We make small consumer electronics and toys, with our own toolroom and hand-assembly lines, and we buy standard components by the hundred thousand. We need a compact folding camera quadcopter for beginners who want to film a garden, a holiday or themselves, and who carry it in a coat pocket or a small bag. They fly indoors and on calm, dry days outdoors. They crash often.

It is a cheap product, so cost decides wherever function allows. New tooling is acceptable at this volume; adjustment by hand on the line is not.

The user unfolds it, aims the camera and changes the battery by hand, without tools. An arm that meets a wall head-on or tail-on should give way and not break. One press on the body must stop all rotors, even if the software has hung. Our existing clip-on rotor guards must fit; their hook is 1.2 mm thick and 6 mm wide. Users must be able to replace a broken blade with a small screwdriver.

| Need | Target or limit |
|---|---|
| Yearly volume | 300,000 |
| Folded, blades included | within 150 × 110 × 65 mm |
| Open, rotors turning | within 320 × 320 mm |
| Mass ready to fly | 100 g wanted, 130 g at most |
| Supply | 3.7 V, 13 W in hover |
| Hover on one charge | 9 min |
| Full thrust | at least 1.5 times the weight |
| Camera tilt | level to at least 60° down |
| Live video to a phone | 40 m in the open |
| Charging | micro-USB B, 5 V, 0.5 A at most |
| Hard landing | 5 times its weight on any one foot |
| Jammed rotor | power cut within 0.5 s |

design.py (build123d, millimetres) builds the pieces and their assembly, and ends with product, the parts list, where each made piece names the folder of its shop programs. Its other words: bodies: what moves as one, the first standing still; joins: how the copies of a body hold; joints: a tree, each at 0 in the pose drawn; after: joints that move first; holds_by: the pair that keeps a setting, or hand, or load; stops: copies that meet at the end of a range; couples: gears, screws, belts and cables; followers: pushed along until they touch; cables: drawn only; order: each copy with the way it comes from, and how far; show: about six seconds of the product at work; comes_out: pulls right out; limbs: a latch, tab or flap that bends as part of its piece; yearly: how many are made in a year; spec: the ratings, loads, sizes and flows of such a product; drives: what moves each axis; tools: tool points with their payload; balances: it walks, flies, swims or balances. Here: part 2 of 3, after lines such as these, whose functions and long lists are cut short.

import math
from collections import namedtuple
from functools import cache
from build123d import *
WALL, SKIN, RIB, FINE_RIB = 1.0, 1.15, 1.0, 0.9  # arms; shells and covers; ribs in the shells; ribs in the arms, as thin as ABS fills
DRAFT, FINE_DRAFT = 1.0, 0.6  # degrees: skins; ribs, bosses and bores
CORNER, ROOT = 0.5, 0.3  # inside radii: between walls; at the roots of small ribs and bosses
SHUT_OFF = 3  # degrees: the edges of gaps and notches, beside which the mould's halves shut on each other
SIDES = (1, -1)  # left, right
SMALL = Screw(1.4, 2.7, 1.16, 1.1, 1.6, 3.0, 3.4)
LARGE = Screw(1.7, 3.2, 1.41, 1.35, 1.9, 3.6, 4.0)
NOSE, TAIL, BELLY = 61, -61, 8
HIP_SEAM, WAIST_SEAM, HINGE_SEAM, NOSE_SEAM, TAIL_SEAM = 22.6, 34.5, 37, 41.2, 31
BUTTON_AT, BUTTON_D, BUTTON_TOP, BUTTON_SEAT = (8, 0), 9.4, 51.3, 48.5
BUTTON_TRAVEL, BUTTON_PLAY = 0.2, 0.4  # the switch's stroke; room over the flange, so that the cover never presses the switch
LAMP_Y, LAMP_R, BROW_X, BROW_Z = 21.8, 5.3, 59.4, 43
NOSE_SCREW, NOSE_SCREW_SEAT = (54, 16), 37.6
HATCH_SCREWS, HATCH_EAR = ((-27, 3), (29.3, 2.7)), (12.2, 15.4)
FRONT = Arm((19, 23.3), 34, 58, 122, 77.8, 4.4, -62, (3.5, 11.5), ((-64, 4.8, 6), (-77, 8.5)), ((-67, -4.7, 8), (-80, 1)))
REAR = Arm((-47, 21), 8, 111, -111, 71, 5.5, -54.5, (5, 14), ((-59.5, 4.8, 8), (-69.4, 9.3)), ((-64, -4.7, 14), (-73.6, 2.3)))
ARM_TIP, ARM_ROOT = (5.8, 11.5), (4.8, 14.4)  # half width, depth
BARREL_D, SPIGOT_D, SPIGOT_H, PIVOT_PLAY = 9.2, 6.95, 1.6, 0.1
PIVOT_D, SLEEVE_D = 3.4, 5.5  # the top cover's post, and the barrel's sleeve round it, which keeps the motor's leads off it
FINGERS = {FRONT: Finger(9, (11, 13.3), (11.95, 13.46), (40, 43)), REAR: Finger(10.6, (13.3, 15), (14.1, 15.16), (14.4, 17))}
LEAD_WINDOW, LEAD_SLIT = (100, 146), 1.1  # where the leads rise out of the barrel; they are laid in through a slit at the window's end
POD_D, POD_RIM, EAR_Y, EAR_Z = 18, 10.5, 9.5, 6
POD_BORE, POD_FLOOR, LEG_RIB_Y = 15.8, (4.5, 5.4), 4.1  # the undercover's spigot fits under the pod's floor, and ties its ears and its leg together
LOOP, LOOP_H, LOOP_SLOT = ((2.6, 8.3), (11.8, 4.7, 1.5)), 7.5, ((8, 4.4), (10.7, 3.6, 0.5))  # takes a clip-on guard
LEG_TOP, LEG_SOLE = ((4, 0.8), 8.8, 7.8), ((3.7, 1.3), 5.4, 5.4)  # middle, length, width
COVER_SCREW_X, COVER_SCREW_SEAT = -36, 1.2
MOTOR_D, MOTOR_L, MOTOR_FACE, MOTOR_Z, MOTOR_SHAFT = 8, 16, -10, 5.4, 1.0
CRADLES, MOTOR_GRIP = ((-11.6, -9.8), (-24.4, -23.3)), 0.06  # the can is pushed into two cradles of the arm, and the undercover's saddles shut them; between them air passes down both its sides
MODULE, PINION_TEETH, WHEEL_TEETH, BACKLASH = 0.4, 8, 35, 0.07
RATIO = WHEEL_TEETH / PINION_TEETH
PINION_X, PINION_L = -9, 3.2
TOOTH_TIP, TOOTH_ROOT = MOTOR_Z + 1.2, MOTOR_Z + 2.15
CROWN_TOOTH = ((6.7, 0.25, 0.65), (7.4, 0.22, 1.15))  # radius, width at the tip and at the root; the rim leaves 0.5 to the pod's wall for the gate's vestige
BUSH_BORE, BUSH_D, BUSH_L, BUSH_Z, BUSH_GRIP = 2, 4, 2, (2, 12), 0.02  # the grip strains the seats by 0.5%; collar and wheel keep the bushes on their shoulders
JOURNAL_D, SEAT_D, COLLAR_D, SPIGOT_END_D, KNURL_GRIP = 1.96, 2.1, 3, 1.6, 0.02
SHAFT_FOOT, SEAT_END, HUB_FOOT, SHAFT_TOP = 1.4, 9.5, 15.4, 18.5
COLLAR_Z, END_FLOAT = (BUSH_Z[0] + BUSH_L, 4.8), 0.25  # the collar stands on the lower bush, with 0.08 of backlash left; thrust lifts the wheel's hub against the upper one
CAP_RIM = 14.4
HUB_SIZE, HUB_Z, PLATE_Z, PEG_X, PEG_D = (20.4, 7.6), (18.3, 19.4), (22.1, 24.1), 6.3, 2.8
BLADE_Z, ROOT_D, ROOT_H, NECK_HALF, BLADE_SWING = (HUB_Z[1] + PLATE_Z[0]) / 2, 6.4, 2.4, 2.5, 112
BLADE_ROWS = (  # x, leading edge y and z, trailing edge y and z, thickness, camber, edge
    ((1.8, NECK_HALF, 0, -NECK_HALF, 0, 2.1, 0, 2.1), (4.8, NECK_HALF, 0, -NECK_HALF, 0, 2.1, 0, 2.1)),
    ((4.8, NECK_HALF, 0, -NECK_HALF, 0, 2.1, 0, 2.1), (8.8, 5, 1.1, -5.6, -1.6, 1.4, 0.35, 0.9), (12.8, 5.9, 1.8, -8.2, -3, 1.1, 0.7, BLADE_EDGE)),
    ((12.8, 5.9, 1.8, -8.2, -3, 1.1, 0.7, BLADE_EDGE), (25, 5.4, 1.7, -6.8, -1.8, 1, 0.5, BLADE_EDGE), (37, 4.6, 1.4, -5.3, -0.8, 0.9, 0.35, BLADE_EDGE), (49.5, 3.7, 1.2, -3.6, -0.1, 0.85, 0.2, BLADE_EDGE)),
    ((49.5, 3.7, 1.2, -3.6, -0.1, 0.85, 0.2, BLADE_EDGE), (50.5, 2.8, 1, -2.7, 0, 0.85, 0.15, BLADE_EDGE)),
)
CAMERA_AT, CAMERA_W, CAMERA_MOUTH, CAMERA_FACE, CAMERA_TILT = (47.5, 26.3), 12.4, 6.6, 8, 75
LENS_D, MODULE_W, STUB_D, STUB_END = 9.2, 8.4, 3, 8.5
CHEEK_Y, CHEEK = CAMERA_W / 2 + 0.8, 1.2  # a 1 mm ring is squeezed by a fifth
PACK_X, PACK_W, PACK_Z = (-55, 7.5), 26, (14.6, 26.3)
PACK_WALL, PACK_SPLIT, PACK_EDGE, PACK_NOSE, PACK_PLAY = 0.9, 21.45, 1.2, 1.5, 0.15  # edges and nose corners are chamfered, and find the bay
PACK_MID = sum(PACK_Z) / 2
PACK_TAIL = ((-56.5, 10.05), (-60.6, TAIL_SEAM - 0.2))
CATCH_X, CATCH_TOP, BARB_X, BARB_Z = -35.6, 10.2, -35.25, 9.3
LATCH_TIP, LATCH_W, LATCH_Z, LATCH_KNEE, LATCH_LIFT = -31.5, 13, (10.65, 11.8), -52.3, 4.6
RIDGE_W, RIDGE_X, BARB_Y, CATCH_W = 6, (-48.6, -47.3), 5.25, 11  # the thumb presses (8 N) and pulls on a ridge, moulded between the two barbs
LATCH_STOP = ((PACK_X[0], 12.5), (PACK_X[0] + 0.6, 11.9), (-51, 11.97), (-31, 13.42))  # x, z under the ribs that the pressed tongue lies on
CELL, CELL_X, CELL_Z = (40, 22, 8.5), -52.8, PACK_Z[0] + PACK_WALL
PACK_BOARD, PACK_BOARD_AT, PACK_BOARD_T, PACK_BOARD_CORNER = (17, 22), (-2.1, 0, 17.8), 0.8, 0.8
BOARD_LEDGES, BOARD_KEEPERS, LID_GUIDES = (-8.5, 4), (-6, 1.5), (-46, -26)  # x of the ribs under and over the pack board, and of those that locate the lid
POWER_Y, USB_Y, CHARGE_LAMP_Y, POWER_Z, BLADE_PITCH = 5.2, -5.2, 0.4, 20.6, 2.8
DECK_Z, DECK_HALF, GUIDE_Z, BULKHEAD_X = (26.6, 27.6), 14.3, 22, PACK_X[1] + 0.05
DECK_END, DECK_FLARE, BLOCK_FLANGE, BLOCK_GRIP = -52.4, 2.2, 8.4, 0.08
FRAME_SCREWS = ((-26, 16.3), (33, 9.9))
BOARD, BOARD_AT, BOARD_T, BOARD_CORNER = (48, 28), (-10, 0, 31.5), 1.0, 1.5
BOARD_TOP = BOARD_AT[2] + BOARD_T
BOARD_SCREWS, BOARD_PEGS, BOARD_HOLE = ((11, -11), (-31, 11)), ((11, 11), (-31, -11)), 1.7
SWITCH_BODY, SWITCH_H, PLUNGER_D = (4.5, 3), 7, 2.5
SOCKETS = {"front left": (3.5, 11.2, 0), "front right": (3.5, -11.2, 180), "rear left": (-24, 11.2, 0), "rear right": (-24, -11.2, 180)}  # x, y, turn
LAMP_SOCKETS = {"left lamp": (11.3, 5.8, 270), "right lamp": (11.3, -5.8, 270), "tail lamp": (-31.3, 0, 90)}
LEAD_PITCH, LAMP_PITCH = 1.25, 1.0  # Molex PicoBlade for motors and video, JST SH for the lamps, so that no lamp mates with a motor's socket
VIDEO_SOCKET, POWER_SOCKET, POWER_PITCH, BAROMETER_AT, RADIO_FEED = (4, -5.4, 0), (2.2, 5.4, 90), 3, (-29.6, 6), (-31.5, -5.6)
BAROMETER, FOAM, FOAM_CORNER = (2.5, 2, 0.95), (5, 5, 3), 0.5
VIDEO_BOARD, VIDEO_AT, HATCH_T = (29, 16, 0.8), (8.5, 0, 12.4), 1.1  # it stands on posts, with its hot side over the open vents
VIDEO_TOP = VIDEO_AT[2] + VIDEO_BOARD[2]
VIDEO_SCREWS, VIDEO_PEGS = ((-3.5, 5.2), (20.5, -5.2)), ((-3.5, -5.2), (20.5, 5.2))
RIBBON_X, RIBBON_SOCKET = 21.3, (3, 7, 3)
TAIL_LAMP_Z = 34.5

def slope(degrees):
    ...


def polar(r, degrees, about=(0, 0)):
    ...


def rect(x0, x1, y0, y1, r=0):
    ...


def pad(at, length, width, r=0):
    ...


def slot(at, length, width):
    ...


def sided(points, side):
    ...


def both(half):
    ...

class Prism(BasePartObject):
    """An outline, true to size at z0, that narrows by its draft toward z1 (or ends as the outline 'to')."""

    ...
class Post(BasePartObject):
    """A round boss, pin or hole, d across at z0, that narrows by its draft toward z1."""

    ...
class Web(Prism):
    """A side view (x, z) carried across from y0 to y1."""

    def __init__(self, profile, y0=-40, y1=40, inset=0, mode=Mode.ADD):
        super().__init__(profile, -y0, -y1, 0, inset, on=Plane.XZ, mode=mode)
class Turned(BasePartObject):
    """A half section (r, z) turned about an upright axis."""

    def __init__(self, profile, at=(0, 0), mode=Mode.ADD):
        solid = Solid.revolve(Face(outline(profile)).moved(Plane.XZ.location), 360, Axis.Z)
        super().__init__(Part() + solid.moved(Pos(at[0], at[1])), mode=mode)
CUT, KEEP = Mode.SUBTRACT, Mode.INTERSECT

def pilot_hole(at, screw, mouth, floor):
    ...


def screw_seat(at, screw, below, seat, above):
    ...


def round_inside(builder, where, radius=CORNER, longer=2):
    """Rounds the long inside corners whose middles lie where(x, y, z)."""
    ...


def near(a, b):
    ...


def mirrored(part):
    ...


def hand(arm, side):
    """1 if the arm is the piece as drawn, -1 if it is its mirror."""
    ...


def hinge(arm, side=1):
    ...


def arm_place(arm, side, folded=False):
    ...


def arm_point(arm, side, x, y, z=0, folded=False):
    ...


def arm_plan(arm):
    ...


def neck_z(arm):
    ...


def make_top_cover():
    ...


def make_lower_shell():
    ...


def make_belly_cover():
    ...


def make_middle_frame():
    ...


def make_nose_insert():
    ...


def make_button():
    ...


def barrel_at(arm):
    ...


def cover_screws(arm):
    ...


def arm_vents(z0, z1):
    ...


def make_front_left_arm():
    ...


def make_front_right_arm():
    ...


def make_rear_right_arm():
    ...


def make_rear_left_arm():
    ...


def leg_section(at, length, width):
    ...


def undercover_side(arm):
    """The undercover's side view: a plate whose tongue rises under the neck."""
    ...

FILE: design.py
@cache
def undercover(arm):
    low = arm.neck[0]
    with BuildPart() as cover:
        Prism(both([(-5, ARM_TIP[0]), (arm.root - arm.neck[0], ARM_ROOT[0] - 0.05)]), 0, 8, 0)
        Prism(both(LOOP), 0, SKIN, 0)
        Prism(both(LOOP_SLOT), 0, SKIN, 0, mode=CUT)
        Post((0, 0), POD_D + 0.2, 0, SKIN, 0)
        Web(undercover_side(arm), mode=KEEP)
        with BuildPart():  # shuts the neck, and the barrel's bore on that side
            Prism(arm_plan(arm), low, low + SKIN, 0, WALL + 0.2)
            Prism(rect(arm.root + 1.2 - low, 20, -9, 9), 0, 9, 0, mode=CUT)
            Post(barrel_at(arm), SPIGOT_D + 2 * PIVOT_PLAY, 0, 9, 0, mode=CUT)
            Prism(rect(-100, 2.4 - arm.reach, -12, 12), 0, 9, 0, mode=CUT)
        Web([(arm.root + 0.65 - low, low - 0.3), (arm.root + 0.65 - low, low + SKIN), (arm.root + 2 - low, low + SKIN), (arm.root + 2 - low, low - 1)], -3.4, 3.4)
        for x0, x1 in CRADLES:  # saddles
            Prism(rect(x0, min(x1, MOTOR_FACE - 0.5), -4.05, 4.05), WALL, MOTOR_Z - 2.2)
        Post((0, MOTOR_Z), MOTOR_D - MOTOR_GRIP, MOTOR_FACE - MOTOR_L, MOTOR_FACE, 0, on=Plane.YZ, mode=CUT)
        with BuildPart():  # spigot
            r, rim = (POD_BORE - PIVOT_PLAY) / 2, POD_FLOOR[0] - 0.05 if arm is FRONT else 2.6
            Turned([(r - RIB, WALL), (r + 0.03, WALL), (r, rim - 0.3), (r - 0.3, rim), (r - RIB + 0.04, rim)])
            for side in SIDES:
                Prism(sided(rect(-1.3, 1.3, r - 0.6, EAR_Y - 0.8), side), WALL, rim)
            if arm is FRONT:
                for side in SIDES:
                    Prism(pad((0, side * LEG_RIB_Y), 12, FINE_RIB), WALL, rim)
                Prism(rect(-9, -5, -2.4, 2.4), MOTOR_Z - 2.6, 6, -FINE_DRAFT, mode=CUT)  # clears the pinion
                Prism(pad((6, LEG_TOP[0][1]), 6, LEG_TOP[2] - 2.1), 0, 6, -FINE_DRAFT, mode=CUT)  # lets the leg's core out
        for side in SIDES:
            Post((0, side * EAR_Y), SMALL.boss, 0, EAR_Z)
            pilot_hole((0, side * EAR_Y), SMALL, EAR_Z, 0.9)
            Prism(sided(rect(arm.root + 8, COVER_SCREW_X - 4, 2.55, 3.75), side), WALL, SKIN + 1.1, 3)  # lips that locate it
        for at in cover_screws(arm):
            Post(at, SMALL.seat + 2 * SKIN, WALL, COVER_SCREW_SEAT + SKIN)
            screw_seat(at, SMALL, 0, COVER_SCREW_SEAT, 3)
        arm_vents(0, SKIN)
        if arm is FRONT:
            Prism(leg_section(*LEG_SOLE), -arm.floor + 0.6, 0, to=leg_section(*LEG_TOP))
            Prism(leg_section(*LEG_SOLE), -arm.floor + 0.6, -arm.floor, 45)
            Prism(leg_section(*LEG_SOLE), -arm.floor + 1.5, SKIN, inset=1.05, to=leg_section(*LEG_TOP), mode=CUT)
    return cover.part


def make_front_left_undercover():
    return undercover(FRONT)


def make_front_right_undercover():
    return mirrored(undercover(FRONT))


def make_rear_right_undercover():
    return undercover(REAR)


def make_rear_left_undercover():
    return mirrored(undercover(REAR))


def make_gear_cap():
    r, floor, seat = POD_D / 2, POD_RIM + WALL, BUSH_Z[1] + BUSH_L
    with BuildPart() as cap:
        Turned([(BUSH_D / 2 + 0.2, POD_RIM), (6.9, POD_RIM, CORNER), (6.95, POD_RIM - 1), (7.8, POD_RIM - 1), (7.95, POD_RIM - 0.6), (7.95, POD_RIM), (r - 0.05, POD_RIM), (r - 0.15, CAP_RIM, 0.6), (r - 1.1, CAP_RIM), (r - 1.15, floor),
                (6.5, floor), (6.4, 16.3), (5.4, 16.3), (5.3, floor), (3.15, floor), (3.05, seat + WALL), (BUSH_BORE / 2 + 0.3, seat + WALL), (BUSH_BORE / 2 + 0.3, seat),
                ((BUSH_D - BUSH_GRIP) / 2, seat), ((BUSH_D - BUSH_GRIP) / 2, BUSH_Z[1] + 0.2), (BUSH_D / 2 + 0.18, BUSH_Z[1] - 0.1)])
        with PolarLocations(0, 6):  # spokes
            Prism(rect(2.9, 5.9, -RIB / 2, RIB / 2), 16.9, floor - 0.1, -FINE_DRAFT)
            Prism(rect(5.8, r - 0.8, -RIB / 2, RIB / 2), CAP_RIM - 0.3, floor - 0.1, -FINE_DRAFT)
        fillet(cap.edges().filter_by(lambda e: near(e.bounding_box().min.Z, floor)), CORNER)  # the pockets' floors and corners
        for side in SIDES:
            Post((0, side * EAR_Y), SMALL.boss - 0.1, POD_RIM, floor, 0)
            Prism(sided(rect(-1.6, 1.6, 7, 12), side), floor, 18, -FINE_DRAFT, mode=CUT)
            Post((0, side * EAR_Y), SMALL.clear - 0.1, POD_RIM, floor, 0, mode=CUT)
    return cap.part


# ---- Gears and shaft
def make_pinion():
    pitch, pressure = MODULE * PINION_TEETH / 2, math.radians(20)
    base, tip, root = pitch * math.cos(pressure), pitch + MODULE, pitch - 1.25 * MODULE
    involute = lambda a: math.tan(a) - a
    half = lambda r: math.degrees((math.pi * MODULE / 2 - BACKLASH) / 2 / pitch + involute(pressure) - involute(math.acos(min(base / r, 1))))
    flank, step = (base, (base + tip) / 2, tip), 360 / PINION_TEETH
    with BuildPart() as pinion:
        with BuildSketch():
            with BuildLine():
                for turn in (k * step for k in range(PINION_TEETH)):
                    for way in SIDES:
                        Line(polar(root, turn + way * half(root)), polar(base, turn + way * half(base)))
                        ThreePointArc(*(polar(r, turn + way * half(r)) for r in flank))
                    ThreePointArc(*(polar(tip, turn + k * half(tip)) for k in (-1, 0, 1)))
                    ThreePointArc(polar(root, turn + half(root)), polar(root, turn + step / 2), polar(root, turn + step - half(root)))
            make_face()
            Circle((MOTOR_SHAFT - 0.05) / 2, mode=CUT)
        extrude(amount=PINION_L)
        Post((0, 0), MOTOR_SHAFT + 0.3, 0, 0.3, 40, mode=CUT)
    return pinion.part


def make_crown_wheel():
    rim, top, bore = CROWN_TOOTH[1][0], TOOTH_ROOT + 0.9, (SEAT_D - KNURL_GRIP) / 2
    with BuildPart() as wheel:
        Turned([(bore + 0.25, COLLAR_Z[1]), (1.9, COLLAR_Z[1]), (1.95, TOOTH_ROOT), (rim + 0.05, TOOTH_ROOT), (rim + 0.05, top), (1.95, top), (1.9, BUSH_Z[1] - END_FLOAT), (bore, BUSH_Z[1] - END_FLOAT), (bore, COLLAR_Z[1] + 0.3)])
        sections = [[(-root / 2, TOOTH_ROOT), (-tip / 2, TOOTH_TIP), (tip / 2, TOOTH_TIP), (root / 2, TOOTH_ROOT)] for _, tip, root in CROWN_TOOTH]
        with PolarLocations(0, WHEEL_TEETH):
            Prism(sections[0], CROWN_TOOTH[0][0], rim, to=sections[1], on=Plane.YZ)
        with PolarLocations(4.3, 6):
            Hole(1.1)
    return wheel.part


def shaft_profile(journal=JOURNAL_D):
    r, seat, collar, end = journal / 2, SEAT_D / 2, COLLAR_D / 2, SPIGOT_END_D / 2
    return [(0, SHAFT_FOOT), (r - 0.25, SHAFT_FOOT), (r, SHAFT_FOOT + 0.3), (r, COLLAR_Z[0]), (collar, COLLAR_Z[0]), (collar, COLLAR_Z[1]), (seat, COLLAR_Z[1]), (seat, SEAT_END), (r, SEAT_END + 0.2),
            (r, HUB_FOOT - 0.1), (end, HUB_FOOT), (end, SHAFT_TOP - 0.3), (end - 0.25, SHAFT_TOP), (0, SHAFT_TOP)]


def make_rotor_shaft():
    with BuildPart() as shaft:
        Turned(shaft_profile())
    return shaft.part


# ---- Rotors
def make_rotor_hub():
    stop_y, swing = 3.2, math.radians(BLADE_SWING)
    stop_x = PEG_X - (NECK_HALF + 0.02 - stop_y * math.cos(swing)) / math.sin(swing)
    with BuildPart() as hub:
        with BuildSketch(Plane.XY.offset(HUB_Z[0])):
            SlotOverall(HUB_SIZE[0] - 0.6, HUB_SIZE[1] - 0.6)
        extrude(amount=HUB_Z[1] - HUB_Z[0])
        Post((0, 0), 4.2, HUB_Z[0], HUB_FOOT)
        Post((0, 0), SMALL.boss, HUB_Z[1], PLATE_Z[0])
        for side in SIDES:
            Post((side * PEG_X, 0), PEG_D, HUB_Z[1], PLATE_Z[0] + 0.8)
            Prism(sided([(-0.5, 1), (0.5, 1), (0.5, stop_y - 0.9), (stop_x, stop_y - 0.9), (stop_x, stop_y), (-stop_x, stop_y), (-stop_x, stop_y - 0.9), (-0.5, stop_y - 0.9)], side), HUB_Z[1], PLATE_Z[0], 0)  # ends the blades' swing
        Post((0, 0), SPIGOT_END_D - KNURL_GRIP, HUB_FOOT, SHAFT_TOP + 0.05, 0, mode=CUT)
        Post((0, 0), SPIGOT_END_D + 0.4, HUB_FOOT, HUB_FOOT + 0.3, 40, mode=CUT)
        pilot_hole((0, 0), SMALL, PLATE_Z[0], SHAFT_TOP)
    return hub.part


def make_hub_plate():
    with BuildPart() as plate:
        with BuildSketch(Plane.XY.offset(PLATE_Z[0])):
            SlotOverall(*HUB_SIZE)
        extrude(amount=PLATE_Z[1] - PLATE_Z[0])
        fillet(plate.edges().group_by(Axis.Z)[-1], 0.7)
        Post((0, 0), SMALL.seat, PLATE_Z[0] + 1, PLATE_Z[1], -3, mode=CUT)
        Post((0, 0), SMALL.clear, *PLATE_Z, 0, mode=CUT)
        for side in SIDES:
            Post((side * PEG_X, 0), PEG_D + 0.2, PLATE_Z[0], PLATE_Z[0] + 1, 4, mode=CUT)
    return plate.part


def blade_section(x, lead_y, lead_z, trail_y, trail_z, thick, camber, edge):
    """A cambered aerofoil, round at the nose and tapered to a thin trailing edge; without camber, the square neck."""
    if camber:
        stations, depths = (0, 0, 0.3, 0.9, 1), (edge / 2, 1.15 * thick, thick, 1.15 * thick, edge)
    else:
        stations, depths = (0, 0.25, 0.5, 0.75, 1), (thick,) * 5
    side = lambda way: [(x, lead_y + u * (trail_y - lead_y), lead_z + u * (trail_z - lead_z) + rise * camber + way * t / 2) for u, rise, t in zip(stations, (0, 0, 2, 0.7, 0), depths)]
    back, face = side(1), side(-1)
    return Wire([Edge.make_bezier(*back), Edge.make_line(back[-1], face[-1]), Edge.make_bezier(*face[::-1]), Edge.make_line(face[0], back[0])])


@cache
def make_blade_a():
    """Turns anticlockwise, seen from above."""
    with BuildPart() as blade:
        add([Solid.make_loft([blade_section(*row) for row in rows], ruled=len(rows) == 2) for rows in BLADE_ROWS])
        Cylinder(ROOT_D / 2, ROOT_H)
        Hole((PEG_D + 0.2) / 2)
    return blade.part


def make_blade_b():
    return mirrored(make_blade_a())


# ---- Camera, about its pivot
def make_camera_housing():
    r = CAMERA_W / 2
    with BuildPart() as housing:
        Prism(pad((0, 0), CAMERA_W, CAMERA_W, 1.8), 0, -r, on=Plane.YZ)
        with BuildSketch(Plane.XZ):
            Circle(r + 0.01)
        extrude(amount=r + 1, both=True, mode=KEEP)
        Prism(pad((0, 0), CAMERA_W, CAMERA_W, 1.8), 0, CAMERA_MOUTH, on=Plane.YZ)
        for side in SIDES:
            Post((0, 0), STUB_D, side * (r - 0.5), side * STUB_END, 0, on=Plane.XZ)
        with BuildPart(mode=CUT):
            Prism(pad((0, 0), CAMERA_W - 2.1, CAMERA_W - 2.1, 0.9), CAMERA_MOUTH, -r, on=Plane.YZ)
            Web([(0, r - 1), (8, r - 1), (8, 1 - r), (0, 1 - r), *(polar(r - 1, 270 - k * 30) for k in range(1, 6))], mode=KEEP)
            for side in SIDES:  # ledges that the module lies on
                Prism(pad((side * 4.7, 0), 2.8, CAMERA_W), 1.4, -r, -FINE_DRAFT, on=Plane.YZ, mode=CUT)
        Prism(pad((0, 0), 6.4, 1.2), -r - 1, -4, 0, on=Plane.YZ, mode=CUT)  # the flat cable's slit
    return housing.part


def make_camera_bezel():
    with BuildPart() as bezel:
        Prism(pad((0, 0), CAMERA_W - 0.14, CAMERA_W - 0.14, 1.8), CAMERA_MOUTH, CAMERA_FACE, 0, on=Plane.YZ)
        chamfer(bezel.edges().group_by(Axis.X)[-1], 0.4)
        Prism(pad((0, 0), CAMERA_W - 2.16, CAMERA_W - 2.16, 0.9), CAMERA_MOUTH, CAMERA_MOUTH - 1.6, on=Plane.YZ)
        Post((0, 0), LENS_D + 0.1, CAMERA_MOUTH, CAMERA_FACE, 0, on=Plane.YZ, mode=CUT)
        for turn in (0, 90):  # leaves four corner pegs
            Prism(pad((0, 0), *((12, 5), (5, 12))[bool(turn)]), CAMERA_MOUTH, 4, 0, on=Plane.YZ, mode=CUT)
        Post((0, 0), LENS_D + 0.1, CAMERA_MOUTH, 4, 0, on=Plane.YZ, mode=CUT)
    return bezel.part


# ---- Pack
def pack_section(r):
    return rect(-PACK_W / 2, PACK_W / 2, *PACK_Z, r)


def pack_form(way, inset=0):
    """The solid form of the case's lower (way -1) or upper (way 1) half, or the room that lies inset within it."""
    half, nose, end = PACK_W / 2, PACK_X[1], PACK_Z[way > 0] - way * inset
    plan, edge = both([(nose, half - PACK_NOSE), (nose - PACK_NOSE, half), (PACK_X[0] - 5, half)]), end - way * (PACK_EDGE - 0.55 * inset)
    with BuildPart() as form:
        Prism(plan, PACK_SPLIT, edge, FINE_DRAFT, inset)
        Prism(plan, edge, end, 45, inset + abs(edge - PACK_SPLIT) * slope(FINE_DRAFT))
    return form.part


def pack_windows(mode):
    through, sill = (PACK_X[1] - 1.1, PACK_X[1] + 1), PACK_BOARD_AT[2] + PACK_BOARD_T - 0.25
    Prism(pad((POWER_Y, POWER_Z), 6.4, 4.4), *through, 0, on=Plane.YZ, mode=mode)
    Prism([(USB_Y - 4, sill, 0.8), (USB_Y + 4, sill, 0.8), (USB_Y + 4, PACK_SPLIT), (USB_Y - 4, PACK_SPLIT)], *through, 0, on=Plane.YZ, mode=mode)  # micro-USB B
    Prism(slot((CHARGE_LAMP_Y, POWER_Z), 1, 4), *through, 0, on=Plane.YZ, mode=mode)  # shows the charging lamp


def pack_half(way):
    """A half shell, open at the tail, with its share of the windows."""
    with BuildPart() as shell:
        add(pack_form(way))
        add(pack_form(way, PACK_WALL), mode=CUT)
        Prism(rect(PACK_X[0] - 6, PACK_X[0], -PACK_W, PACK_W), 0, 40, 0, mode=CUT)
        pack_windows(CUT)
    return shell.part


def make_pack_case():
    under, floor, wall = PACK_BOARD_AT[2], PACK_Z[0] + 0.6, PACK_W / 2 - PACK_WALL + 0.15
    back, side_edge = PACK_BOARD_AT[0] - PACK_BOARD[0] / 2 - 0.1, PACK_BOARD[1] / 2 + 0.05
    with BuildPart() as case:
        add(pack_half(-1))
        Prism(rect(back - RIB, back, -wall, wall), PACK_SPLIT, floor + 0.2, -FINE_DRAFT)  # takes the push of the plugs on the board, and keeps it from the cell
        round_inside(case, lambda x, y, z: abs(x - back + RIB / 2) < RIB and z < PACK_SPLIT - 1, longer=0.5)
        for side in SIDES:
            for x in BOARD_LEDGES:
                rib = lambda y: sided(rect(x - PACK_WALL / 2, x + PACK_WALL / 2, y, wall), side)
                Prism(rib(side_edge - 1.5), under, floor + 0.2, 0)
                Prism(rib(side_edge), under, under + 2.2, to=rib(side_edge + 0.6))
            Web([*LATCH_STOP, (LATCH_STOP[-1][0] + 1.5, floor), (PACK_X[0], floor)], side * 2.5, side * 3.5)
        round_inside(case, lambda x, y, z: near(z, PACK_Z[0]) and abs(y) < 4, longer=10)
    return case.part


def make_pack_lid():
    roof, inner = PACK_Z[1] - 0.7, PACK_W / 2 - PACK_WALL
    with BuildPart() as lid:
        add(pack_half(1))
        for side in SIDES:  # ribs that locate it in the case, keep the board on its ledges and the cell in the middle
            for places, y, foot in ((BOARD_KEEPERS, PACK_BOARD[1] / 2 - 0.8, PACK_BOARD_AT[2] + PACK_BOARD_T + 0.05), (LID_GUIDES, CELL[1] / 2 + 0.1, CELL_Z + 1.5)):
                for x in places:
                    rib = lambda end: sided(rect(x - PACK_WALL / 2, x + PACK_WALL / 2, y, end), side)
                    Prism(rib(inner + 0.1), PACK_SPLIT, roof, -FINE_DRAFT)
                    Prism(rib(inner - 0.03), PACK_SPLIT, foot, to=rib(inner - 0.2))
    return lid.part


def latch_half(x):
    """Half the width of the latch's tongue, which tapers from its root."""
    return LATCH_W / 2 - (x - PACK_X[0]) * slope(SHUT_OFF)


def ridge_lane():
    """The plan of the lane that widens from the thumb's ridge and parts the two barbs."""
    return both([(RIDGE_X[1], RIDGE_W / 2), (LATCH_TIP, RIDGE_W / 2 + (LATCH_TIP - RIDGE_X[1]) * slope(SHUT_OFF))])


def make_pack_cap():
    (x0, low), (x1, top) = PACK_TAIL
    half, mouth = PACK_W / 2, PACK_X[0]
    face = [(-11.4, low), (11.4, low), (half, 12.6), (half, top, 1), (-half, top, 1), (-half, 12.6)]
    side_view = [(x0 + 0.2, low - 1), (-30, low - 1), (-30, top + 1), (x1 - 0.2, top + 1)]
    with BuildPart() as cap:
        Prism(face, mouth, -62, on=Plane.YZ)
        Prism(pack_section(2.2), mouth - 0.5, mouth + 2, 0, PACK_WALL + 0.05, on=Plane.YZ)  # spigot
        Web(side_view, mode=KEEP)
        with BuildPart(mode=CUT) as pockets:
            Prism(pack_section(2.6), mouth + 2, -62, FINE_DRAFT, 1.9, on=Plane.YZ)
            Prism(rect(1 - half, half - 1, PACK_Z[1] + 0.1, top - 1, 0.7), mouth, -62, on=Plane.YZ)
            Web(side_view, inset=WALL, mode=KEEP)
            fillet(pockets.faces().filter_by(lambda f: f.normal_at().X < -0.9).edges(), CORNER)
        under, over = LATCH_Z
        Prism(rect(-LATCH_W / 2, LATCH_W / 2, low - 1, under), mouth, -62, -FINE_DRAFT, on=Plane.YZ, mode=CUT)
        Prism(rect(-LATCH_W / 2, LATCH_W / 2, under, over), mouth, LATCH_TIP, to=rect(-latch_half(LATCH_TIP), latch_half(LATCH_TIP), under - 0.25, over - 0.25), on=Plane.YZ)  # the latch's tongue
        round_inside(cap, lambda x, y, z: near(x, mouth) and near(z, over))
        Web([(BARB_X, under + 0.5), (BARB_X, BARB_Z), (BARB_X + 0.9, BARB_Z), (LATCH_TIP, under - 0.25), (LATCH_TIP, under + 0.5)], -BARB_Y, BARB_Y)
        Prism(ridge_lane(), BELLY, under + 0.3, 0, mode=CUT)
        with BuildPart():
            Prism(ridge_lane(), BELLY, under + 0.3, 0)
            Web([(RIDGE_X[1], under - 0.25), (LATCH_TIP, under - 0.1), (LATCH_TIP, over), (RIDGE_X[1], over)], mode=KEEP)
        Web([(RIDGE_X[0] - 0.8, under + 0.3), (RIDGE_X[0], BELLY + 0.1, 0.4), (RIDGE_X[1], BELLY + 0.1, 0.4), (RIDGE_X[1], under + 0.3)], -RIDGE_W / 2, RIDGE_W / 2)
    return cap.part


# ---- Boards and foam
def make_flight_board():
    with BuildPart() as board:
        with BuildSketch():
            RectangleRounded(*BOARD, BOARD_CORNER)
            with Locations([(x - BOARD_AT[0], y) for x, y in BOARD_SCREWS + BOARD_PEGS]):
                Circle(BOARD_HOLE / 2, mode=CUT)
        extrude(amount=BOARD_T)
    return board.part


def make_pack_board():
    with BuildPart() as board:
        with BuildSketch():
            RectangleRounded(*PACK_BOARD, PACK_BOARD_CORNER)
        extrude(amount=PACK_BOARD_T)
    return board.part


def make_barometer_foam():
    with BuildPart() as foam:
        with BuildSketch():
            RectangleRounded(*FOAM[:2], FOAM_CORNER)
        extrude(amount=FOAM[2])
    return foam.part


# ---- Bought parts
@cache
def make_screw(screw, length):
    r, head = screw.d / 2, screw.head / 2
    with BuildPart() as part:
        Turned([(0, -length), (0.15, -length), (r, 0.8 * screw.d - length), (r, 0), (head, 0), (head, 0.55 * screw.height), (0.7 * head, screw.height), (0, screw.height)])
        for size in ((head, 0.3), (0.3, head)):
            Prism(pad((0, 0), *size), screw.height, 0.4 * screw.height, 0, mode=CUT)
    return part.part


def make_motor_can():
    with BuildPart() as can:
        Turned([(0, -MOTOR_L), (MOTOR_D / 2, -MOTOR_L, 0.3), (MOTOR_D / 2, 0, 0.4), (MOTOR_SHAFT / 2 + 0.02, 0), (MOTOR_SHAFT / 2 + 0.02, 1.5 - MOTOR_L), (0, 1.5 - MOTOR_L)])
    return can.part


def make_motor_shaft():
    with BuildPart() as shaft:
        Post((0, 0), MOTOR_SHAFT, 1.55 - MOTOR_L, PINION_X + PINION_L - MOTOR_FACE + 0.2, 0)
    return shaft.part


def make_bush():
    with BuildPart() as bush:
        Turned([(BUSH_BORE / 2, 0), (BUSH_D / 2 - 0.15, 0), (BUSH_D / 2, 0.15), (BUSH_D / 2, BUSH_L - 0.15), (BUSH_D / 2 - 0.15, BUSH_L), (BUSH_BORE / 2, BUSH_L)])
    return bush.part


def make_friction_ring():
    with BuildPart() as ring:
        Torus(STUB_D / 2 + 0.5, 0.5)
    return ring.part


def make_lamp():
    with BuildPart() as lamp:
        Turned([(0, 0), (1.9, 0), (1.9, 1), (1.5, 1), (1.5, 5.16, 1.45), (0, 5.16)])
        for side in SIDES:
            Prism(pad((side * 1.25, 0), 0.5, 0.5), 0, -4, 0)
    return lamp.part


def make_camera_module():
    with BuildPart() as module:
        Prism(pad((0, 0), MODULE_W, MODULE_W, 0.5), 1.42, 4.8, 0)
        Post((0, 0), LENS_D, 4.8, CAMERA_FACE - 0.2, 0)
        for d, depth in ((7.4, 0.3), (4.6, 0.6), (2, 0.9)):
            Post((0, 0), d, CAMERA_FACE - 0.2 - depth, CAMERA_FACE, -30, mode=CUT)
    return module.part


def make_video_board():
    length, width, thickness = VIDEO_BOARD
    with BuildPart() as board:
        Prism(pad((0, 0), length, width, 1), 0, thickness, 0)
        for x, y in VIDEO_SCREWS + VIDEO_PEGS:
            Post((x - VIDEO_AT[0], y), BOARD_HOLE, 0, thickness, 0, mode=CUT)
        Prism(pad((-2.5, 0), 13, 12, 0.4), 0, -1.8, 0)  # radio can
        Prism(pad((7.3, 0), 5, 5), 0, -0.9, 0)  # video chip
        Prism(pad((RIBBON_X - VIDEO_AT[0], 0), *RIBBON_SOCKET[:2]), thickness, thickness + RIBBON_SOCKET[2], 0)  # the flat cable is pushed into it from above
    return board.part


def make_cell():
    with BuildPart() as cell:
        Box(*CELL, align=(Align.MIN, Align.CENTER, Align.MIN))
        fillet(cell.edges().filter_by(Axis.X), 1.5)
    return cell.part


def make_barometer():
    with BuildPart() as chip:
        Box(*BAROMETER, align=(Align.CENTER, Align.CENTER, Align.MIN))
    return chip.part


def make_switch_body():
    with BuildPart() as body:
        width, height = SWITCH_BODY
        Prism(pad((0, 0), width, width, 0.4), 0, height, 0)
        Post((0, 0), PLUNGER_D + 0.05, height, 0.9, 0, mode=CUT)
    return body.part


def make_switch_plunger():
    with BuildPart() as plunger:
        Post((0, 0), PLUNGER_D, 0.9 + BUTTON_TRAVEL, SWITCH_H, 0)
    return plunger.part


LEAD_PLUG, LAMP_PLUG, VIDEO_PLUG, POWER_PLUG = (4.25, 3.2, 4.2, 5.7), (4, 2.9, 4.25, 6.3), (5.5, 3.2, 4.2, 5.7), (6.4, 3.6, 5, 7)  # socket's length, width and height; height when mated


def plug_section(length, width):
    a, b = length / 2 - 0.45, width / 2 - 0.45
    return [(-a, -b), (a, -b), (a, b), (0.5, b), (0.5, b + 0.3), (-0.5, b + 0.3), (-0.5, b), (-a, b)]


def make_socket(length, width, height, mated):
    with BuildPart() as socket:
        Prism(pad((0, 0), length, width), 0, height, 0)
        Prism(plug_section(length, width), 1, height, 0, mode=CUT)
    return socket.part


def make_plug(length, width, height, mated):
    with BuildPart() as plug:
        Prism(plug_section(length, width), 1, height, 0, -0.01)
        Prism(pad((0, 0), length - 0.3, width - 0.8), height, mated, 0)
    return plug.part


def make_contact_block():
    """Two blades in a nylon block, whose flange slides into the bulkhead's box."""
    with BuildPart() as block:
        Prism(pad((0, 0), 6, 3), 0.1, 4.3, 0, on=Plane.YZ)
        Prism(pad((0, 0), BLOCK_FLANGE, 3), 1.2, 3, 0, on=Plane.YZ)
        for side in SIDES:
            at = (side * BLADE_PITCH / 2, 0)
            Prism(pad(at, 0.5, 1.6), 0.1, -3.5, 0, on=Plane.YZ)
            Prism(pad(at, 0.5, 1.6), -3.5, -4, to=pad(at, 0.2, 1), on=Plane.YZ)
    return block.part


def make_pack_socket():
    with BuildPart() as socket:
        Prism(pad((0, 0), 6, 2 * (POWER_Z - PACK_BOARD_AT[2] - PACK_BOARD_T)), -0.1, -6, 0, on=Plane.YZ)
        for side in SIDES:
            at = (side * BLADE_PITCH / 2, 0)
            Prism(pad(at, 0.5, 1.9), 0, -4.6, 0, on=Plane.YZ, mode=CUT)
            Prism(pad(at, 0.5, 1.9), -0.8, 0, -35, on=Plane.YZ, mode=CUT)  # funnel, 0.5 a side
    return socket.part


def make_charge_socket():
    with BuildPart() as socket:
        Prism([(-2.8, 0), (2.8, 0), (3.7, 1), (3.7, 2.5, 0.5), (-3.7, 2.5, 0.5), (-3.7, 1)], -0.2, -5.4, 0, on=Plane.YZ)
        Prism([(-2.6, 0.3), (2.6, 0.3), (3.45, 1.15), (3.45, 2.15), (-3.45, 2.15), (-3.45, 1.15)], 0, -3.7, 0, on=Plane.YZ, mode=CUT)
        Prism(pad((0, 1.55), 5, 0.6), -1, -3.7, 0, on=Plane.YZ)
    return socket.part


# ---- The four corners: arm, side, way of the rotor (1 anticlockwise from above), heading of the hub and of its two blades at rest
Corner = namedtuple("Corner", "name arm side spin hub blades")
CORNERS = (
    Corner("front left", FRONT, 1, -1, -65, (23, 17)),
    Corner("front right", FRONT, -1, 1, -3, (54, 90)),
    Corner("rear left", REAR, 1, 1, -7, (104, 261)),
    Corner("rear right", REAR, -1, -1, 97, (197, 3)),
)
FRONT_CORNERS, REAR_CORNERS = CORNERS[:2], CORNERS[2:]
STOW_SPLAY = 13
ALONG_X, FLIPPED = Rot(0, 90, 0), Rot(180, 0, 0)
CAMERA = Pos(CAMERA_AT[0], 0, CAMERA_AT[1])
LAMP_X, TAIL_LAMP_X = 55.6, -56.25


def pod(c):
    return arm_place(c.arm, c.side)


def motor_place(c):
    return pod(c) * Pos(MOTOR_FACE, 0, MOTOR_Z) * ALONG_X


def hub_place(c):
    return Pos(pod(c).position) * Rot(0, 0, c.hub)


def blade_place(c, k):
    return Pos((hub_place(c) * Pos(SIDES[k] * PEG_X, 0, BLADE_Z)).position) * Rot(0, 0, c.blades[k])


def socket_place(x, y, turn):
    return Pos(x, y, BOARD_TOP) * Rot(0, 0, turn)


def wrapped(degrees):
    return (degrees + 180) % 360 - 180


def blade_open(c, k):
    """The turn that brings a blade from rest to straight out."""
    return wrapped(c.hub + 180 * k - c.blades[k])


def stowed(c, turns=0):
    """Joint values that lay a rotor's blades side by side along its arm."""
    heading = c.side * c.arm.heading + 180 + (hand(c.arm, c.side) * STOW_SPLAY if c.arm is REAR else 0)
    return {f"{c.name} rotor": 360 * turns + c.spin * wrapped(heading - 90 - c.hub), f"{c.name} blade 1": blade_open(c, 0) + 90, f"{c.name} blade 2": blade_open(c, 1) - 90}


def cable(d, finish, *points):
    at = [Vector(p) for _, p in points]
    legs = [(b - a).normalized() for a, b in zip(at, at[1:])]
    ways = [a + b for a, b in zip([legs[0], *legs], [*legs, legs[-1]])]
    return {"d": d, "finish": finish, "through": [[body, list(p), list(way.normalized())] for (body, _), p, way in zip(points, at, ways)]}


def on(body, *points):
    return [(body, p) for p in points]


def down_to(end, source, bend, rise=0.4, body="body"):
    """The last points of a lead that comes from the source's side and turns down to its end."""
    way = Vector(source[0] - end.X, source[1] - end.Y).normalized()
    return on(body, *(tuple(end + way * bend * (1 - math.cos(a)) + Vector(0, 0, rise + bend * math.sin(a))) for a in (math.pi / 2, math.pi / 4, 0)), tuple(end))

def into_plug(place, plug, pin, source, bend=2.6):
    """The lead on the far pin arches over its neighbour."""
    end, middle = ((socket_place(*place) * Pos(x, 0, plug[3])).position for x in (pin, 0))
    beyond = (end - middle).dot(Vector(middle.X - source[0], middle.Y - source[1]).normalized())
    return down_to(end, source, bend + 2 * max(beyond, 0))


def motor_lead(c, k):
    """From the motor's end cap down the arm, round the barrel's sleeve, up through its window and in a slack loop to the board."""
    arm, y, (low, high) = c.arm, SIDES[k], c.arm.neck
    round_post = lambda r, turn, z: (*polar(r, turn, barrel_at(arm)), z)
    way, gap = LEAD_WINDOW[0] + 18 + 8 * y, (SLEEVE_D + SPIGOT_D) / 4
    inside = [(MOTOR_FACE - MOTOR_L, 2 * y, MOTOR_Z), (-29, 2.2 * y, MOTOR_Z), (COVER_SCREW_X, 2.8 * y, MOTOR_Z), (arm.root + 4, 2.4 * y, low + 2), (arm.root - 4, 0.4 + 1.2 * y, high - 4.5),
              round_post(4.5, -14, high - 4.2 - 0.45 * y), *(round_post(gap, turn, high - 4 - 0.45 * y) for turn in (15, 40, 65, 90)), round_post(gap, way - 6, high - 2.8 - 0.2 * y), round_post(gap, way, high - 1.5), round_post(gap, way, high + 0.2),
              round_post(3.3, way + 25, high + 1.5 - 0.4 * y)]
    loop = [(18.6, 16.8, 47), (15.5, 12.6, 45.8)] if arm is FRONT else [(-47, 16.6, 26.4), (-46.6, 15.5, 31.4), (-40, 12.4, 38)]
    loop = [(x, c.side * b, z + 0.45 * y * c.side) if arm is FRONT else (x + 0.55 * y * c.side, c.side * b, z) for x, b, z in loop]
    colour = (("red", "blue"), ("white", "black"))[c.spin > 0][k]
    return cable(0.7, f"{colour} plastic", *on(f"{c.name} arm", *(arm_point(arm, c.side, *p) for p in inside)), *on("body", *loop), *into_plug(SOCKETS[c.name], LEAD_PLUG, -LEAD_PITCH / 2 * y, loop[-1]))


def lamp_lead(name, k, *way):
    return cable(0.6, ("red plastic", "black plastic")[k], *on("body", *((x, y, z + SIDES[k] * gap) for x, y, z, gap in way)), *into_plug(LAMP_SOCKETS[name], LAMP_PLUG, -LAMP_PITCH / 2 * SIDES[k], way[-1], 2.2))


def copies(piece, *numbers):
    return [f"{piece}-{n}" for n in numbers]


def put(names, way, travel=15):
    return {"put": names, "from": list(way), "travel": travel}


if __name__ == "__main__":
    gear_cap = make_gear_cap()
    motor_can, motor_shaft, pinion, crown_wheel, rotor_shaft, bush = make_motor_can(), make_motor_shaft(), make_pinion(), make_crown_wheel(), make_rotor_shaft(), make_bush()
    rotor_hub, hub_plate, blade_a, blade_b = make_rotor_hub(), make_hub_plate(), make_blade_a(), make_blade_b()
    lamp, friction_ring, lead_socket, lead_plug = make_lamp(), make_friction_ring(), make_socket(*LEAD_PLUG), make_plug(*LEAD_PLUG)
    lamp_socket, lamp_plug = make_socket(*LAMP_PLUG), make_plug(*LAMP_PLUG)
    assembly = Compound(children=[
        Pos() * make_lower_shell(),  # Lower shell-1
        Pos() * make_top_cover(),  # Top cover-1
        Pos() * make_belly_cover(),  # Belly cover-1
        Pos() * make_middle_frame(),  # Middle frame-1
        Pos() * make_nose_insert(),  # Nose insert-1
        Pos(*BUTTON_AT) * make_button(),  # Button-1
        pod(CORNERS[0]) * make_front_left_arm(),  # Front left arm-1
        pod(CORNERS[1]) * make_front_right_arm(),  # Front right arm-1
        pod(CORNERS[2]) * make_rear_left_arm(),  # Rear left arm-1
        pod(CORNERS[3]) * make_rear_right_arm(),  # Rear right arm-1
        pod(CORNERS[0]) * make_front_left_undercover(),  # Front left undercover-1
        pod(CORNERS[1]) * make_front_right_undercover(),  # Front right undercover-1
        pod(CORNERS[2]) * make_rear_left_undercover(),  # Rear left undercover-1
        pod(CORNERS[3]) * make_rear_right_undercover(),  # Rear right undercover-1
        *[pod(c) * gear_cap for c in CORNERS],  # Gear cap
        *[motor_place(c) * motor_can for c in CORNERS if c.spin > 0],  # Motor can A
        *[motor_place(c) * motor_shaft for c in CORNERS if c.spin > 0],  # Motor shaft A
        *[motor_place(c) * motor_can for c in CORNERS if c.spin < 0],  # Motor can B
        *[motor_place(c) * motor_shaft for c in CORNERS if c.spin < 0],  # Motor shaft B
        *[motor_place(c) * Pos(0, 0, PINION_X - MOTOR_FACE) * pinion for c in CORNERS],  # Pinion
        *[pod(c) * crown_wheel for c in CORNERS],  # Crown wheel
        *[pod(c) * rotor_shaft for c in CORNERS],  # Rotor shaft
        *[pod(c) * Pos(0, 0, z) * bush for c in CORNERS for z in BUSH_Z],  # Bush
        *[hub_place(c) * rotor_hub for c in CORNERS],  # Rotor hub
        *[hub_place(c) * hub_plate for c in CORNERS],  # Hub plate
        *[blade_place(c, k) * blade_a for c in CORNERS if c.spin > 0 for k in (0, 1)],  # Blade A
        *[blade_place(c, k) * blade_b for c in CORNERS if c.spin < 0 for k in (0, 1)],  # Blade B
        CAMERA * make_camera_housing(),  # Camera housing-1
        CAMERA * make_camera_bezel(),  # Camera bezel-1
        CAMERA * ALONG_X * make_camera_module(),  # Camera module-1
        *[CAMERA * Pos(0, side * (CAMERA_W / 2 + CHEEK_Y) / 2, 0) * Rot(90, 0, 0) * friction_ring for side in SIDES],  # Friction ring
        Pos(VIDEO_AT) * make_video_board(),  # Video board-1
        Pos(BOARD_AT) * make_flight_board(),  # Flight board-1
        Pos(*BAROMETER_AT, BOARD_TOP) * make_barometer(),  # Barometer-1
        Pos(*BAROMETER_AT, BOARD_TOP) * make_barometer_foam(),  # Barometer foam-1
        Pos(*BUTTON_AT, BOARD_TOP) * make_switch_body(),  # Switch body-1
        Pos(*BUTTON_AT, BOARD_TOP) * make_switch_plunger(),  # Switch plunger-1
        *[socket_place(*at) * lead_socket for at in SOCKETS.values()],  # Lead socket
        *[socket_place(*at) * lead_plug for at in SOCKETS.values()],  # Lead plug
        *[socket_place(*at) * lamp_socket for at in LAMP_SOCKETS.values()],  # Lamp socket
        *[socket_place(*at) * lamp_plug for at in LAMP_SOCKETS.values()],  # Lamp plug
        socket_place(*VIDEO_SOCKET) * make_socket(*VIDEO_PLUG),  # Video socket-1
        socket_place(*VIDEO_SOCKET) * make_plug(*VIDEO_PLUG),  # Video plug-1
        socket_place(*POWER_SOCKET) * make_socket(*POWER_PLUG),  # Power socket-1
        socket_place(*POWER_SOCKET) * make_plug(*POWER_PLUG),  # Power plug-1
        Pos(BULKHEAD_X, POWER_Y, POWER_Z) * make_contact_block(),  # Contact block-1
        *[Pos(LAMP_X, side * LAMP_Y, NOSE_SEAM) * ALONG_X * lamp for side in SIDES],  # Head lamp
        Pos(TAIL_LAMP_X, 0, TAIL_LAMP_Z) * Rot(0, -90, 0) * lamp,  # Tail lamp-1
        Pos() * make_pack_case(),  # Pack case-1
        Pos() * make_pack_lid(),  # Pack lid-1
        Pos() * make_pack_cap(),  # Pack cap-1
        Pos(CELL_X, 0, CELL_Z) * make_cell(),  # Cell-1
        Pos(PACK_BOARD_AT) * make_pack_board(),  # Pack board-1
        Pos(PACK_X[1], POWER_Y, POWER_Z) * make_pack_socket(),  # Pack socket-1
        Pos(PACK_X[1], USB_Y, PACK_BOARD_AT[2] + PACK_BOARD_T) * make_charge_socket(),  # Charge socket-1
        *[Pos(*hinge(c.arm, c.side), neck_z(c.arm)[0]) * FLIPPED * make_screw(LARGE, 8) for c in CORNERS],  # Body screw
        *[Pos(*sided([NOSE_SCREW], side)[0], NOSE_SCREW_SEAT) * FLIPPED * make_screw(LARGE, 8) for side in SIDES],  # Body screw
        *[pod(c) * Pos(*at, COVER_SCREW_SEAT) * FLIPPED * make_screw(SMALL, 6) for c in CORNERS for at in cover_screws(c.arm)],  # Arm screw
        *[pod(c) * Pos(0, side * EAR_Y, POD_RIM + WALL) * make_screw(SMALL, 10) for c in CORNERS for side in SIDES],  # Cap screw
        *[hub_place(c) * Pos(0, 0, PLATE_Z[0] + 1) * make_screw(SMALL, 4) for c in CORNERS],  # Hub screw
        *[Pos(*at, DECK_Z[1]) * make_screw(SMALL, 6) for side in SIDES for at in sided(FRAME_SCREWS, side)],  # Frame screw
        *[Pos(*at, BOARD_TOP) * make_screw(SMALL, 4) for at in BOARD_SCREWS],  # Board screw
        *[Pos(*at, VIDEO_TOP) * make_screw(SMALL, 4) for at in VIDEO_SCREWS],  # Board screw
        *[Pos(*at, top + WALL) * make_screw(SMALL, 4) for at, top in zip(HATCH_SCREWS, HATCH_EAR)],  # Belly screw
    ])

UP, DOWN, FORE, AFT = (0, 0, 1), (0, 0, -1), (1, 0, 0), (-1, 0, 0)
SHELL, COVER, FRAME = "Lower shell-1", "Top cover-1", "Middle frame-1"
GREY, BLACK = "#2a2d32 plastic", "#151619 plastic"
# Motor A drives blades A and motor B blades B; their ways are as seen on the shaft's end, with pin 1 of the plug positive
MOTORS = {kind: f"coreless brushed DC motor 816, {way}, 3.7 V 1.7 A, 38000 rpm loaded" for kind, way in (("A", "anticlockwise (white and black leads)"), ("B", "clockwise (red and blue leads)"))}
SWITCH = "tact switch 4.5 x 4.5 x 7, 3.5 N, 12 V 50 mA"
bodies, joins, joints, stops, couples, drives, limbs, followers, arm_steps, rotor_steps = {"body": []}, [], [], [], [], [], [], [], [], []

for n, c in enumerate(CORNERS, 1):
    arm, under = f"{c.name.capitalize()} arm-1", f"{c.name.capitalize()} undercover-1"
    pair = (2 * n - 1, 2 * n)
    kind = "A" if c.spin > 0 else "B"
    can, axle = (f"{p} {kind}-{1 if c.arm is FRONT else 2}" for p in ("Motor can", "Motor shaft"))
    small, wheel, shaft, cap, hub, plate, screw = (f"{p}-{n}" for p in ("Pinion", "Crown wheel", "Rotor shaft", "Gear cap", "Rotor hub", "Hub plate", "Hub screw"))
    bushes, blades = copies("Bush", *pair), copies(f"Blade {kind}", *((1, 2) if c.arm is FRONT else (3, 4)))
    outward, turn = polar(1, c.side * c.arm.heading), hand(c.arm, c.side)
    bodies |= {f"{c.name} arm": [arm, under, cap, can, *bushes, *copies("Arm screw", *pair), *copies("Cap screw", *pair)], f"{c.name} motor": [axle, small], f"{c.name} rotor": [shaft, wheel, hub, plate, screw]}
    # Wheel and hub are pressed on the shaft's knurls, which are drawn as plain seats
    joins += [[bushes[0], arm, "press"], [bushes[1], cap, "press"], [small, axle, "press"], [wheel, shaft, "press"], [hub, shaft, "press"], [can, arm, "press"]]
    first = stowed(c) | ({} if c.arm is REAR else stowed(CORNERS[n + 1]) | {f"{CORNERS[n + 1].name} fold": abs(REAR.fold)})
    joints += [
        {"name": f"{c.name} fold", "type": "hinge", "on": "body", "moves": f"{c.name} arm", "at": [*hinge(c.arm, c.side), neck_z(c.arm)[0] + 4], "axis": [0, 0, turn], "range": [0, abs(c.arm.fold)], "after": first, "lifted": True, "holds_by": [FRAME, arm]},
        {"name": f"{c.name} rotor", "type": "hinge", "on": f"{c.name} arm", "moves": f"{c.name} rotor", "at": arm_point(c.arm, c.side, 0, 0, TOOTH_TIP), "axis": [0, 0, c.spin]},
        {"name": f"{c.name} motor", "type": "hinge", "on": f"{c.name} arm", "moves": f"{c.name} motor", "at": arm_point(c.arm, c.side, MOTOR_FACE, 0, MOTOR_Z), "axis": [c.spin * outward[0], c.spin * outward[1], 0]},
    ]
    for k, blade in enumerate(blades):  # the spin throws the blades out
        bodies[f"{c.name} blade {k + 1}"] = [blade]
        joints.append({"name": f"{c.name} blade {k + 1}", "type": "hinge", "on": f"{c.name} rotor", "moves": f"{c.name} blade {k + 1}", "at": list(blade_place(c, k).position), "axis": UP,
                       "range": [blade_open(c, k) + way * BLADE_SWING for way in (-1, 1)], "after": {f"{c.name} blade {2 - k}": blade_open(c, 1 - k)}, "holds_by": "load"})
        stops += [{"joint": f"{c.name} blade {k + 1}", "at": at, "between": [blade, hub]} for at in joints[-1]["range"]]
    stops += [{"joint": f"{c.name} fold", "at": at, "between": [arm, COVER if c.arm is FRONT else SHELL]} for at in (0, abs(c.arm.fold))]
    couples.append({"follows": f"{c.name} motor", "drive": f"{c.name} rotor", "ratio": RATIO, "between": [small, wheel]})
    drives.append({"joint": f"{c.name} rotor", "by": [can, axle], "rated": 0.003, "peak": 0.0042, "speed": 8500 * 6})
    width, (y0, y1), _, tooth = FINGERS[c.arm]
    x, root = c.arm.hinge[0], DECK_Z[c.arm is FRONT]
    ys, zs = sorted((c.side * (y0 - 0.7), c.side * c.arm.hinge[1])), (root + 0.05, tooth[1] + 0.1) if c.arm is FRONT else (tooth[0] - 0.1, root - 0.05)
    # The finger bends along its length and is no hinge
    limbs.append({"name": f"{c.name} detent", "of": FRAME, "box": [[x - width / 2 - 0.1, ys[0], zs[0]], [x + width / 2 + 0.1, ys[1], zs[1]]], "at": [x, c.side * (y0 + y1) / 2, root], "axis": [turn, 0, 0], "range": [0, 4.1 if c.arm is FRONT else 4.9]})
    followers.append({"joint": f"{c.name} detent", "between": [f"{c.name} detent", arm], "toward": -1})
    arm_steps += [
        {"group": f"{c.name} motor", "steps": [{"put": [can, axle]}, put([small], (*outward, 0), 6)]},
        {"group": f"{c.name} cap", "steps": [{"put": [cap]}, put([bushes[1]], DOWN, 6)]},
        # Wheel and hub are pressed on while the shaft's foot stands on an anvil, so that no press force passes through the teeth
        {"group": f"{c.name} spindle", "steps": [{"put": [shaft]}, put([wheel], UP), put([f"@{c.name} cap"], UP), put([hub], UP, 6)]},
        {"group": f"{c.name} arm", "steps": [{"put": [arm]}, put([bushes[0]], UP), put([f"@{c.name} motor"], DOWN), put([under], DOWN), put(copies("Arm screw", *pair), DOWN),
                                             put([f"@{c.name} spindle"], UP), put(copies("Cap screw", *pair), UP)]},
    ]
    rotor_steps += [put(blades[:1], UP, 10), put(blades[1:], UP, 10), put([plate], UP, 5), put([screw], UP, 6)]

SOCKET_COPIES = [*copies("Lead socket", 1, 2, 3, 4), *copies("Lamp socket", 1, 2, 3), "Video socket-1", "Power socket-1"]
PLUG_COPIES = [name.replace("socket", "plug") for name in SOCKET_COPIES]


def moulded(folder, finish=GREY, material="ABS"):
    return {"folder": folder, "material": material, "finish": finish}


def bought(name, finish, material, grams):
    return {"bought": name, "finish": finish, "material": material, "grams": grams}


product = {
    "name": "Folding camera quadcopter",
    "yearly": 300000,
    "pieces": {
        "Lower shell": moulded("lower_shell"), "Top cover": moulded("top_cover"), "Belly cover": moulded("belly_cover"), "Middle frame": moulded("middle_frame", BLACK),
        "Nose insert": moulded("nose_insert", BLACK), "Button": moulded("button"),
        **{f"{c.name.capitalize()} {kind}": moulded(f"{c.name} {kind}".replace(" ", "_"), finish) for c in CORNERS for kind, finish in (("arm", GREY), ("undercover", "#1e2024 plastic"))},
        "Gear cap": moulded("gear_cap", "#24262b plastic"),
        "Pinion": moulded("pinion", "white plastic", "acetal (POM)"), "Crown wheel": moulded("crown_wheel", "white plastic", "PA6"),
        "Rotor shaft": {"folder": "rotor_shaft", "material": "stainless steel 304", "finish": "stainless steel"},
        "Rotor hub": moulded("rotor_hub", BLACK, "PA6"), "Hub plate": moulded("hub_plate", BLACK), "Blade A": moulded("blade_a", BLACK, "PP"), "Blade B": moulded("blade_b", BLACK, "PP"),
        "Camera housing": moulded("camera_housing", "#c9cacc plastic"), "Camera bezel": moulded("camera_bezel", "#c9cacc plastic"),
        "Pack case": moulded("pack_case", BLACK), "Pack lid": moulded("pack_lid", BLACK), "Pack cap": moulded("pack_cap", BLACK),
        "Flight board": {"folder": "flight_board", "material": "FR4", "finish": "green plastic"}, "Pack board": {"folder": "pack_board", "material": "FR4", "finish": "green plastic"},
        "Barometer foam": {"folder": "barometer_foam", "material": "foam", "finish": "black foam"},
        **{f"Motor can {kind}": bought(motor, "nickel steel", "steel", 3.3) for kind, motor in MOTORS.items()},
        **{f"Motor shaft {kind}": bought(motor, "steel", "steel", 0.12) for kind, motor in MOTORS.items()},
        "Bush": bought("oiled sintered bronze bush 2 x 4 x 2", "bronze", "sintered bronze", 0.12),
        "Friction ring": {"bought": "ORING 3x1"},
        "Camera module": bought("camera module 0.3 MP with lens and flat cable, 2.8 V 0.1 W", "black plastic", "plastic", 0.5),
        "Video board": bought("Wi-Fi video transmitter module 2.4 GHz, 3.7 V 0.9 W", "#15261c plastic", "FR4", 1.8),
        "Barometer": bought("pressure sensor BMP280, 2.8 V 1 mA", "steel", "steel", 0.01),
        "Switch body": bought(SWITCH, "steel", "plastic", 0.1), "Switch plunger": bought(SWITCH, "black plastic", "plastic", 0.03),
        "Lead socket": bought("1.25 mm 2-pin header, 2 A", "white plastic", "PA6", 0.05), "Lead plug": bought("1.25 mm 2-pin plug, 2 A", "white plastic", "PA6", 0.03),
        "Lamp socket": bought("JST SH 1.0 mm 2-pin header, 1 A", "white plastic", "PA6", 0.05), "Lamp plug": bought("JST SH 1.0 mm 2-pin plug, 1 A", "white plastic", "PA6", 0.03),
        "Video socket": bought("1.25 mm 3-pin header, 2 A", "white plastic", "PA6", 0.07), "Video plug": bought("1.25 mm 3-pin plug, 2 A", "white plastic", "PA6", 0.04),
        "Power socket": bought("3 mm 2-pin power header, keyed, 9 A", "white plastic", "PA6", 0.2), "Power plug": bought("3 mm 2-pin power plug, keyed, 9 A", "white plastic", "PA6", 0.15),
        "Contact block": bought("2-blade battery connector, male, 8 A", "black plastic", "PA6", 0.2), "Pack socket": bought("2-blade battery connector, female, with entry funnels, 8 A", "black plastic", "PA6", 0.25),
        "Charge socket": bought("micro-USB B socket, 5 V 1 A", "steel", "steel", 0.2),
        "Head lamp": {"bought": "LED 3", "finish": "clear"}, "Tail lamp": {"bought": "LED 3", "finish": "red plastic"},
        "Cell": bought("lithium polymer pouch cell 852240, 3.7 V 650 mAh 20C, with protection circuit and thermistor", "aluminium", "lithium polymer", 14),
        "Body screw": {"bought": "TAPPING 1.7x8", "finish": "blackened steel"}, "Cap screw": {"bought": "TAPPING 1.4x10", "finish": "blackened steel"},
        "Arm screw": {"bought": "TAPPING 1.4x6"}, "Frame screw": {"bought": "TAPPING 1.4x6"},
        "Hub screw": {"bought": "TAPPING 1.4x4", "finish": "blackened steel"}, "Board screw": {"bought": "TAPPING 1.4x4"}, "Belly screw": {"bought": "TAPPING 1.4x4"},
    },
    "bodies": bodies | {
        "camera": ["Camera housing-1", "Camera bezel-1", "Camera module-1", *copies("Friction ring", 1, 2)],
        "button": ["Button-1", "Switch plunger-1"],
        "pack": ["Pack case-1", "Pack lid-1", "Pack cap-1", "Cell-1", "Pack board-1", "Pack socket-1", "Charge socket-1"],
    },
    "joins": [
        # The plugs stay in by their friction locks and pull out by hand
        *joins, *([name, "Flight board-1", "solder"] for name in (*SOCKET_COPIES, "Switch body-1", "Barometer-1")), *([plug, socket, "press"] for plug, socket in zip(PLUG_COPIES, SOCKET_COPIES)),
        # The foam is stuck with double-sided tape round its rim, so that the barometer's port stays open
        ["Barometer foam-1", "Flight board-1", "glue"],
        ["Button-1", "Switch plunger-1", "press"], ["Contact block-1", FRAME, "press"],
        ["Head lamp-1", "Nose insert-1", "glue"], ["Head lamp-2", "Nose insert-1", "glue"], ["Tail lamp-1", FRAME, "glue"],
        ["Camera bezel-1", "Camera housing-1", "glue"], ["Camera module-1", "Camera housing-1", "glue"],
        # Lid and cap are welded by ultrasound, and the cell is laid on double-sided tape
        ["Pack lid-1", "Pack case-1", "weld"], ["Pack cap-1", "Pack case-1", "weld"], ["Pack cap-1", "Pack lid-1", "weld"], ["Cell-1", "Pack case-1", "glue"], ["Pack socket-1", "Pack board-1", "solder"], ["Charge socket-1", "Pack board-1", "solder"],
    ],
    "joints": [
        *joints,
        {"name": "camera tilt", "type": "hinge", "on": "body", "moves": "camera", "at": list(CAMERA.position), "axis": [0, 1, 0], "range": [0, CAMERA_TILT], "holds_by": ["Friction ring-1", SHELL]},
        {"name": "button", "type": "slide", "on": "body", "moves": "button", "at": [*BUTTON_AT, BUTTON_SEAT], "axis": DOWN, "range": [0, BUTTON_TRAVEL], "holds_by": ["Switch plunger-1", "Switch body-1"]},
        {"name": "pack", "type": "slide", "on": "body", "moves": "pack", "at": [PACK_X[0], 0, PACK_MID], "axis": AFT, "range": [0, 70], "comes_out": True, "after": {"latch": LATCH_LIFT}, "holds_by": ["latch", SHELL]},
    ],
    "stops": [
        *stops, *({"joint": "camera tilt", "at": at, "between": ["Camera housing-1", SHELL]} for at in (0, CAMERA_TILT)),
        {"joint": "button", "at": BUTTON_TRAVEL, "between": ["Switch plunger-1", "Switch body-1"]},
        {"joint": "pack", "at": 0, "between": ["Pack case-1", FRAME]},
    ],
    "couples": couples,
    "drives": drives,
    # The latch's tongue bends along its length and is no hinge
    "limbs": [*limbs, {"name": "latch", "of": "Pack cap-1", "box": [[LATCH_KNEE, -LATCH_W / 2, BELLY], [LATCH_TIP + 0.1, LATCH_W / 2, LATCH_Z[1] + 0.05]], "at": [LATCH_KNEE, 0, sum(LATCH_Z) / 2], "axis": [0, -1, 0], "range": [0, LATCH_LIFT]}],
    "followers": followers,
    "tools": [{"on": "Camera module-1", "at": [CAMERA_AT[0] + CAMERA_FACE, 0, CAMERA_AT[1]], "payload_kg": 0}],
    "balances": True,
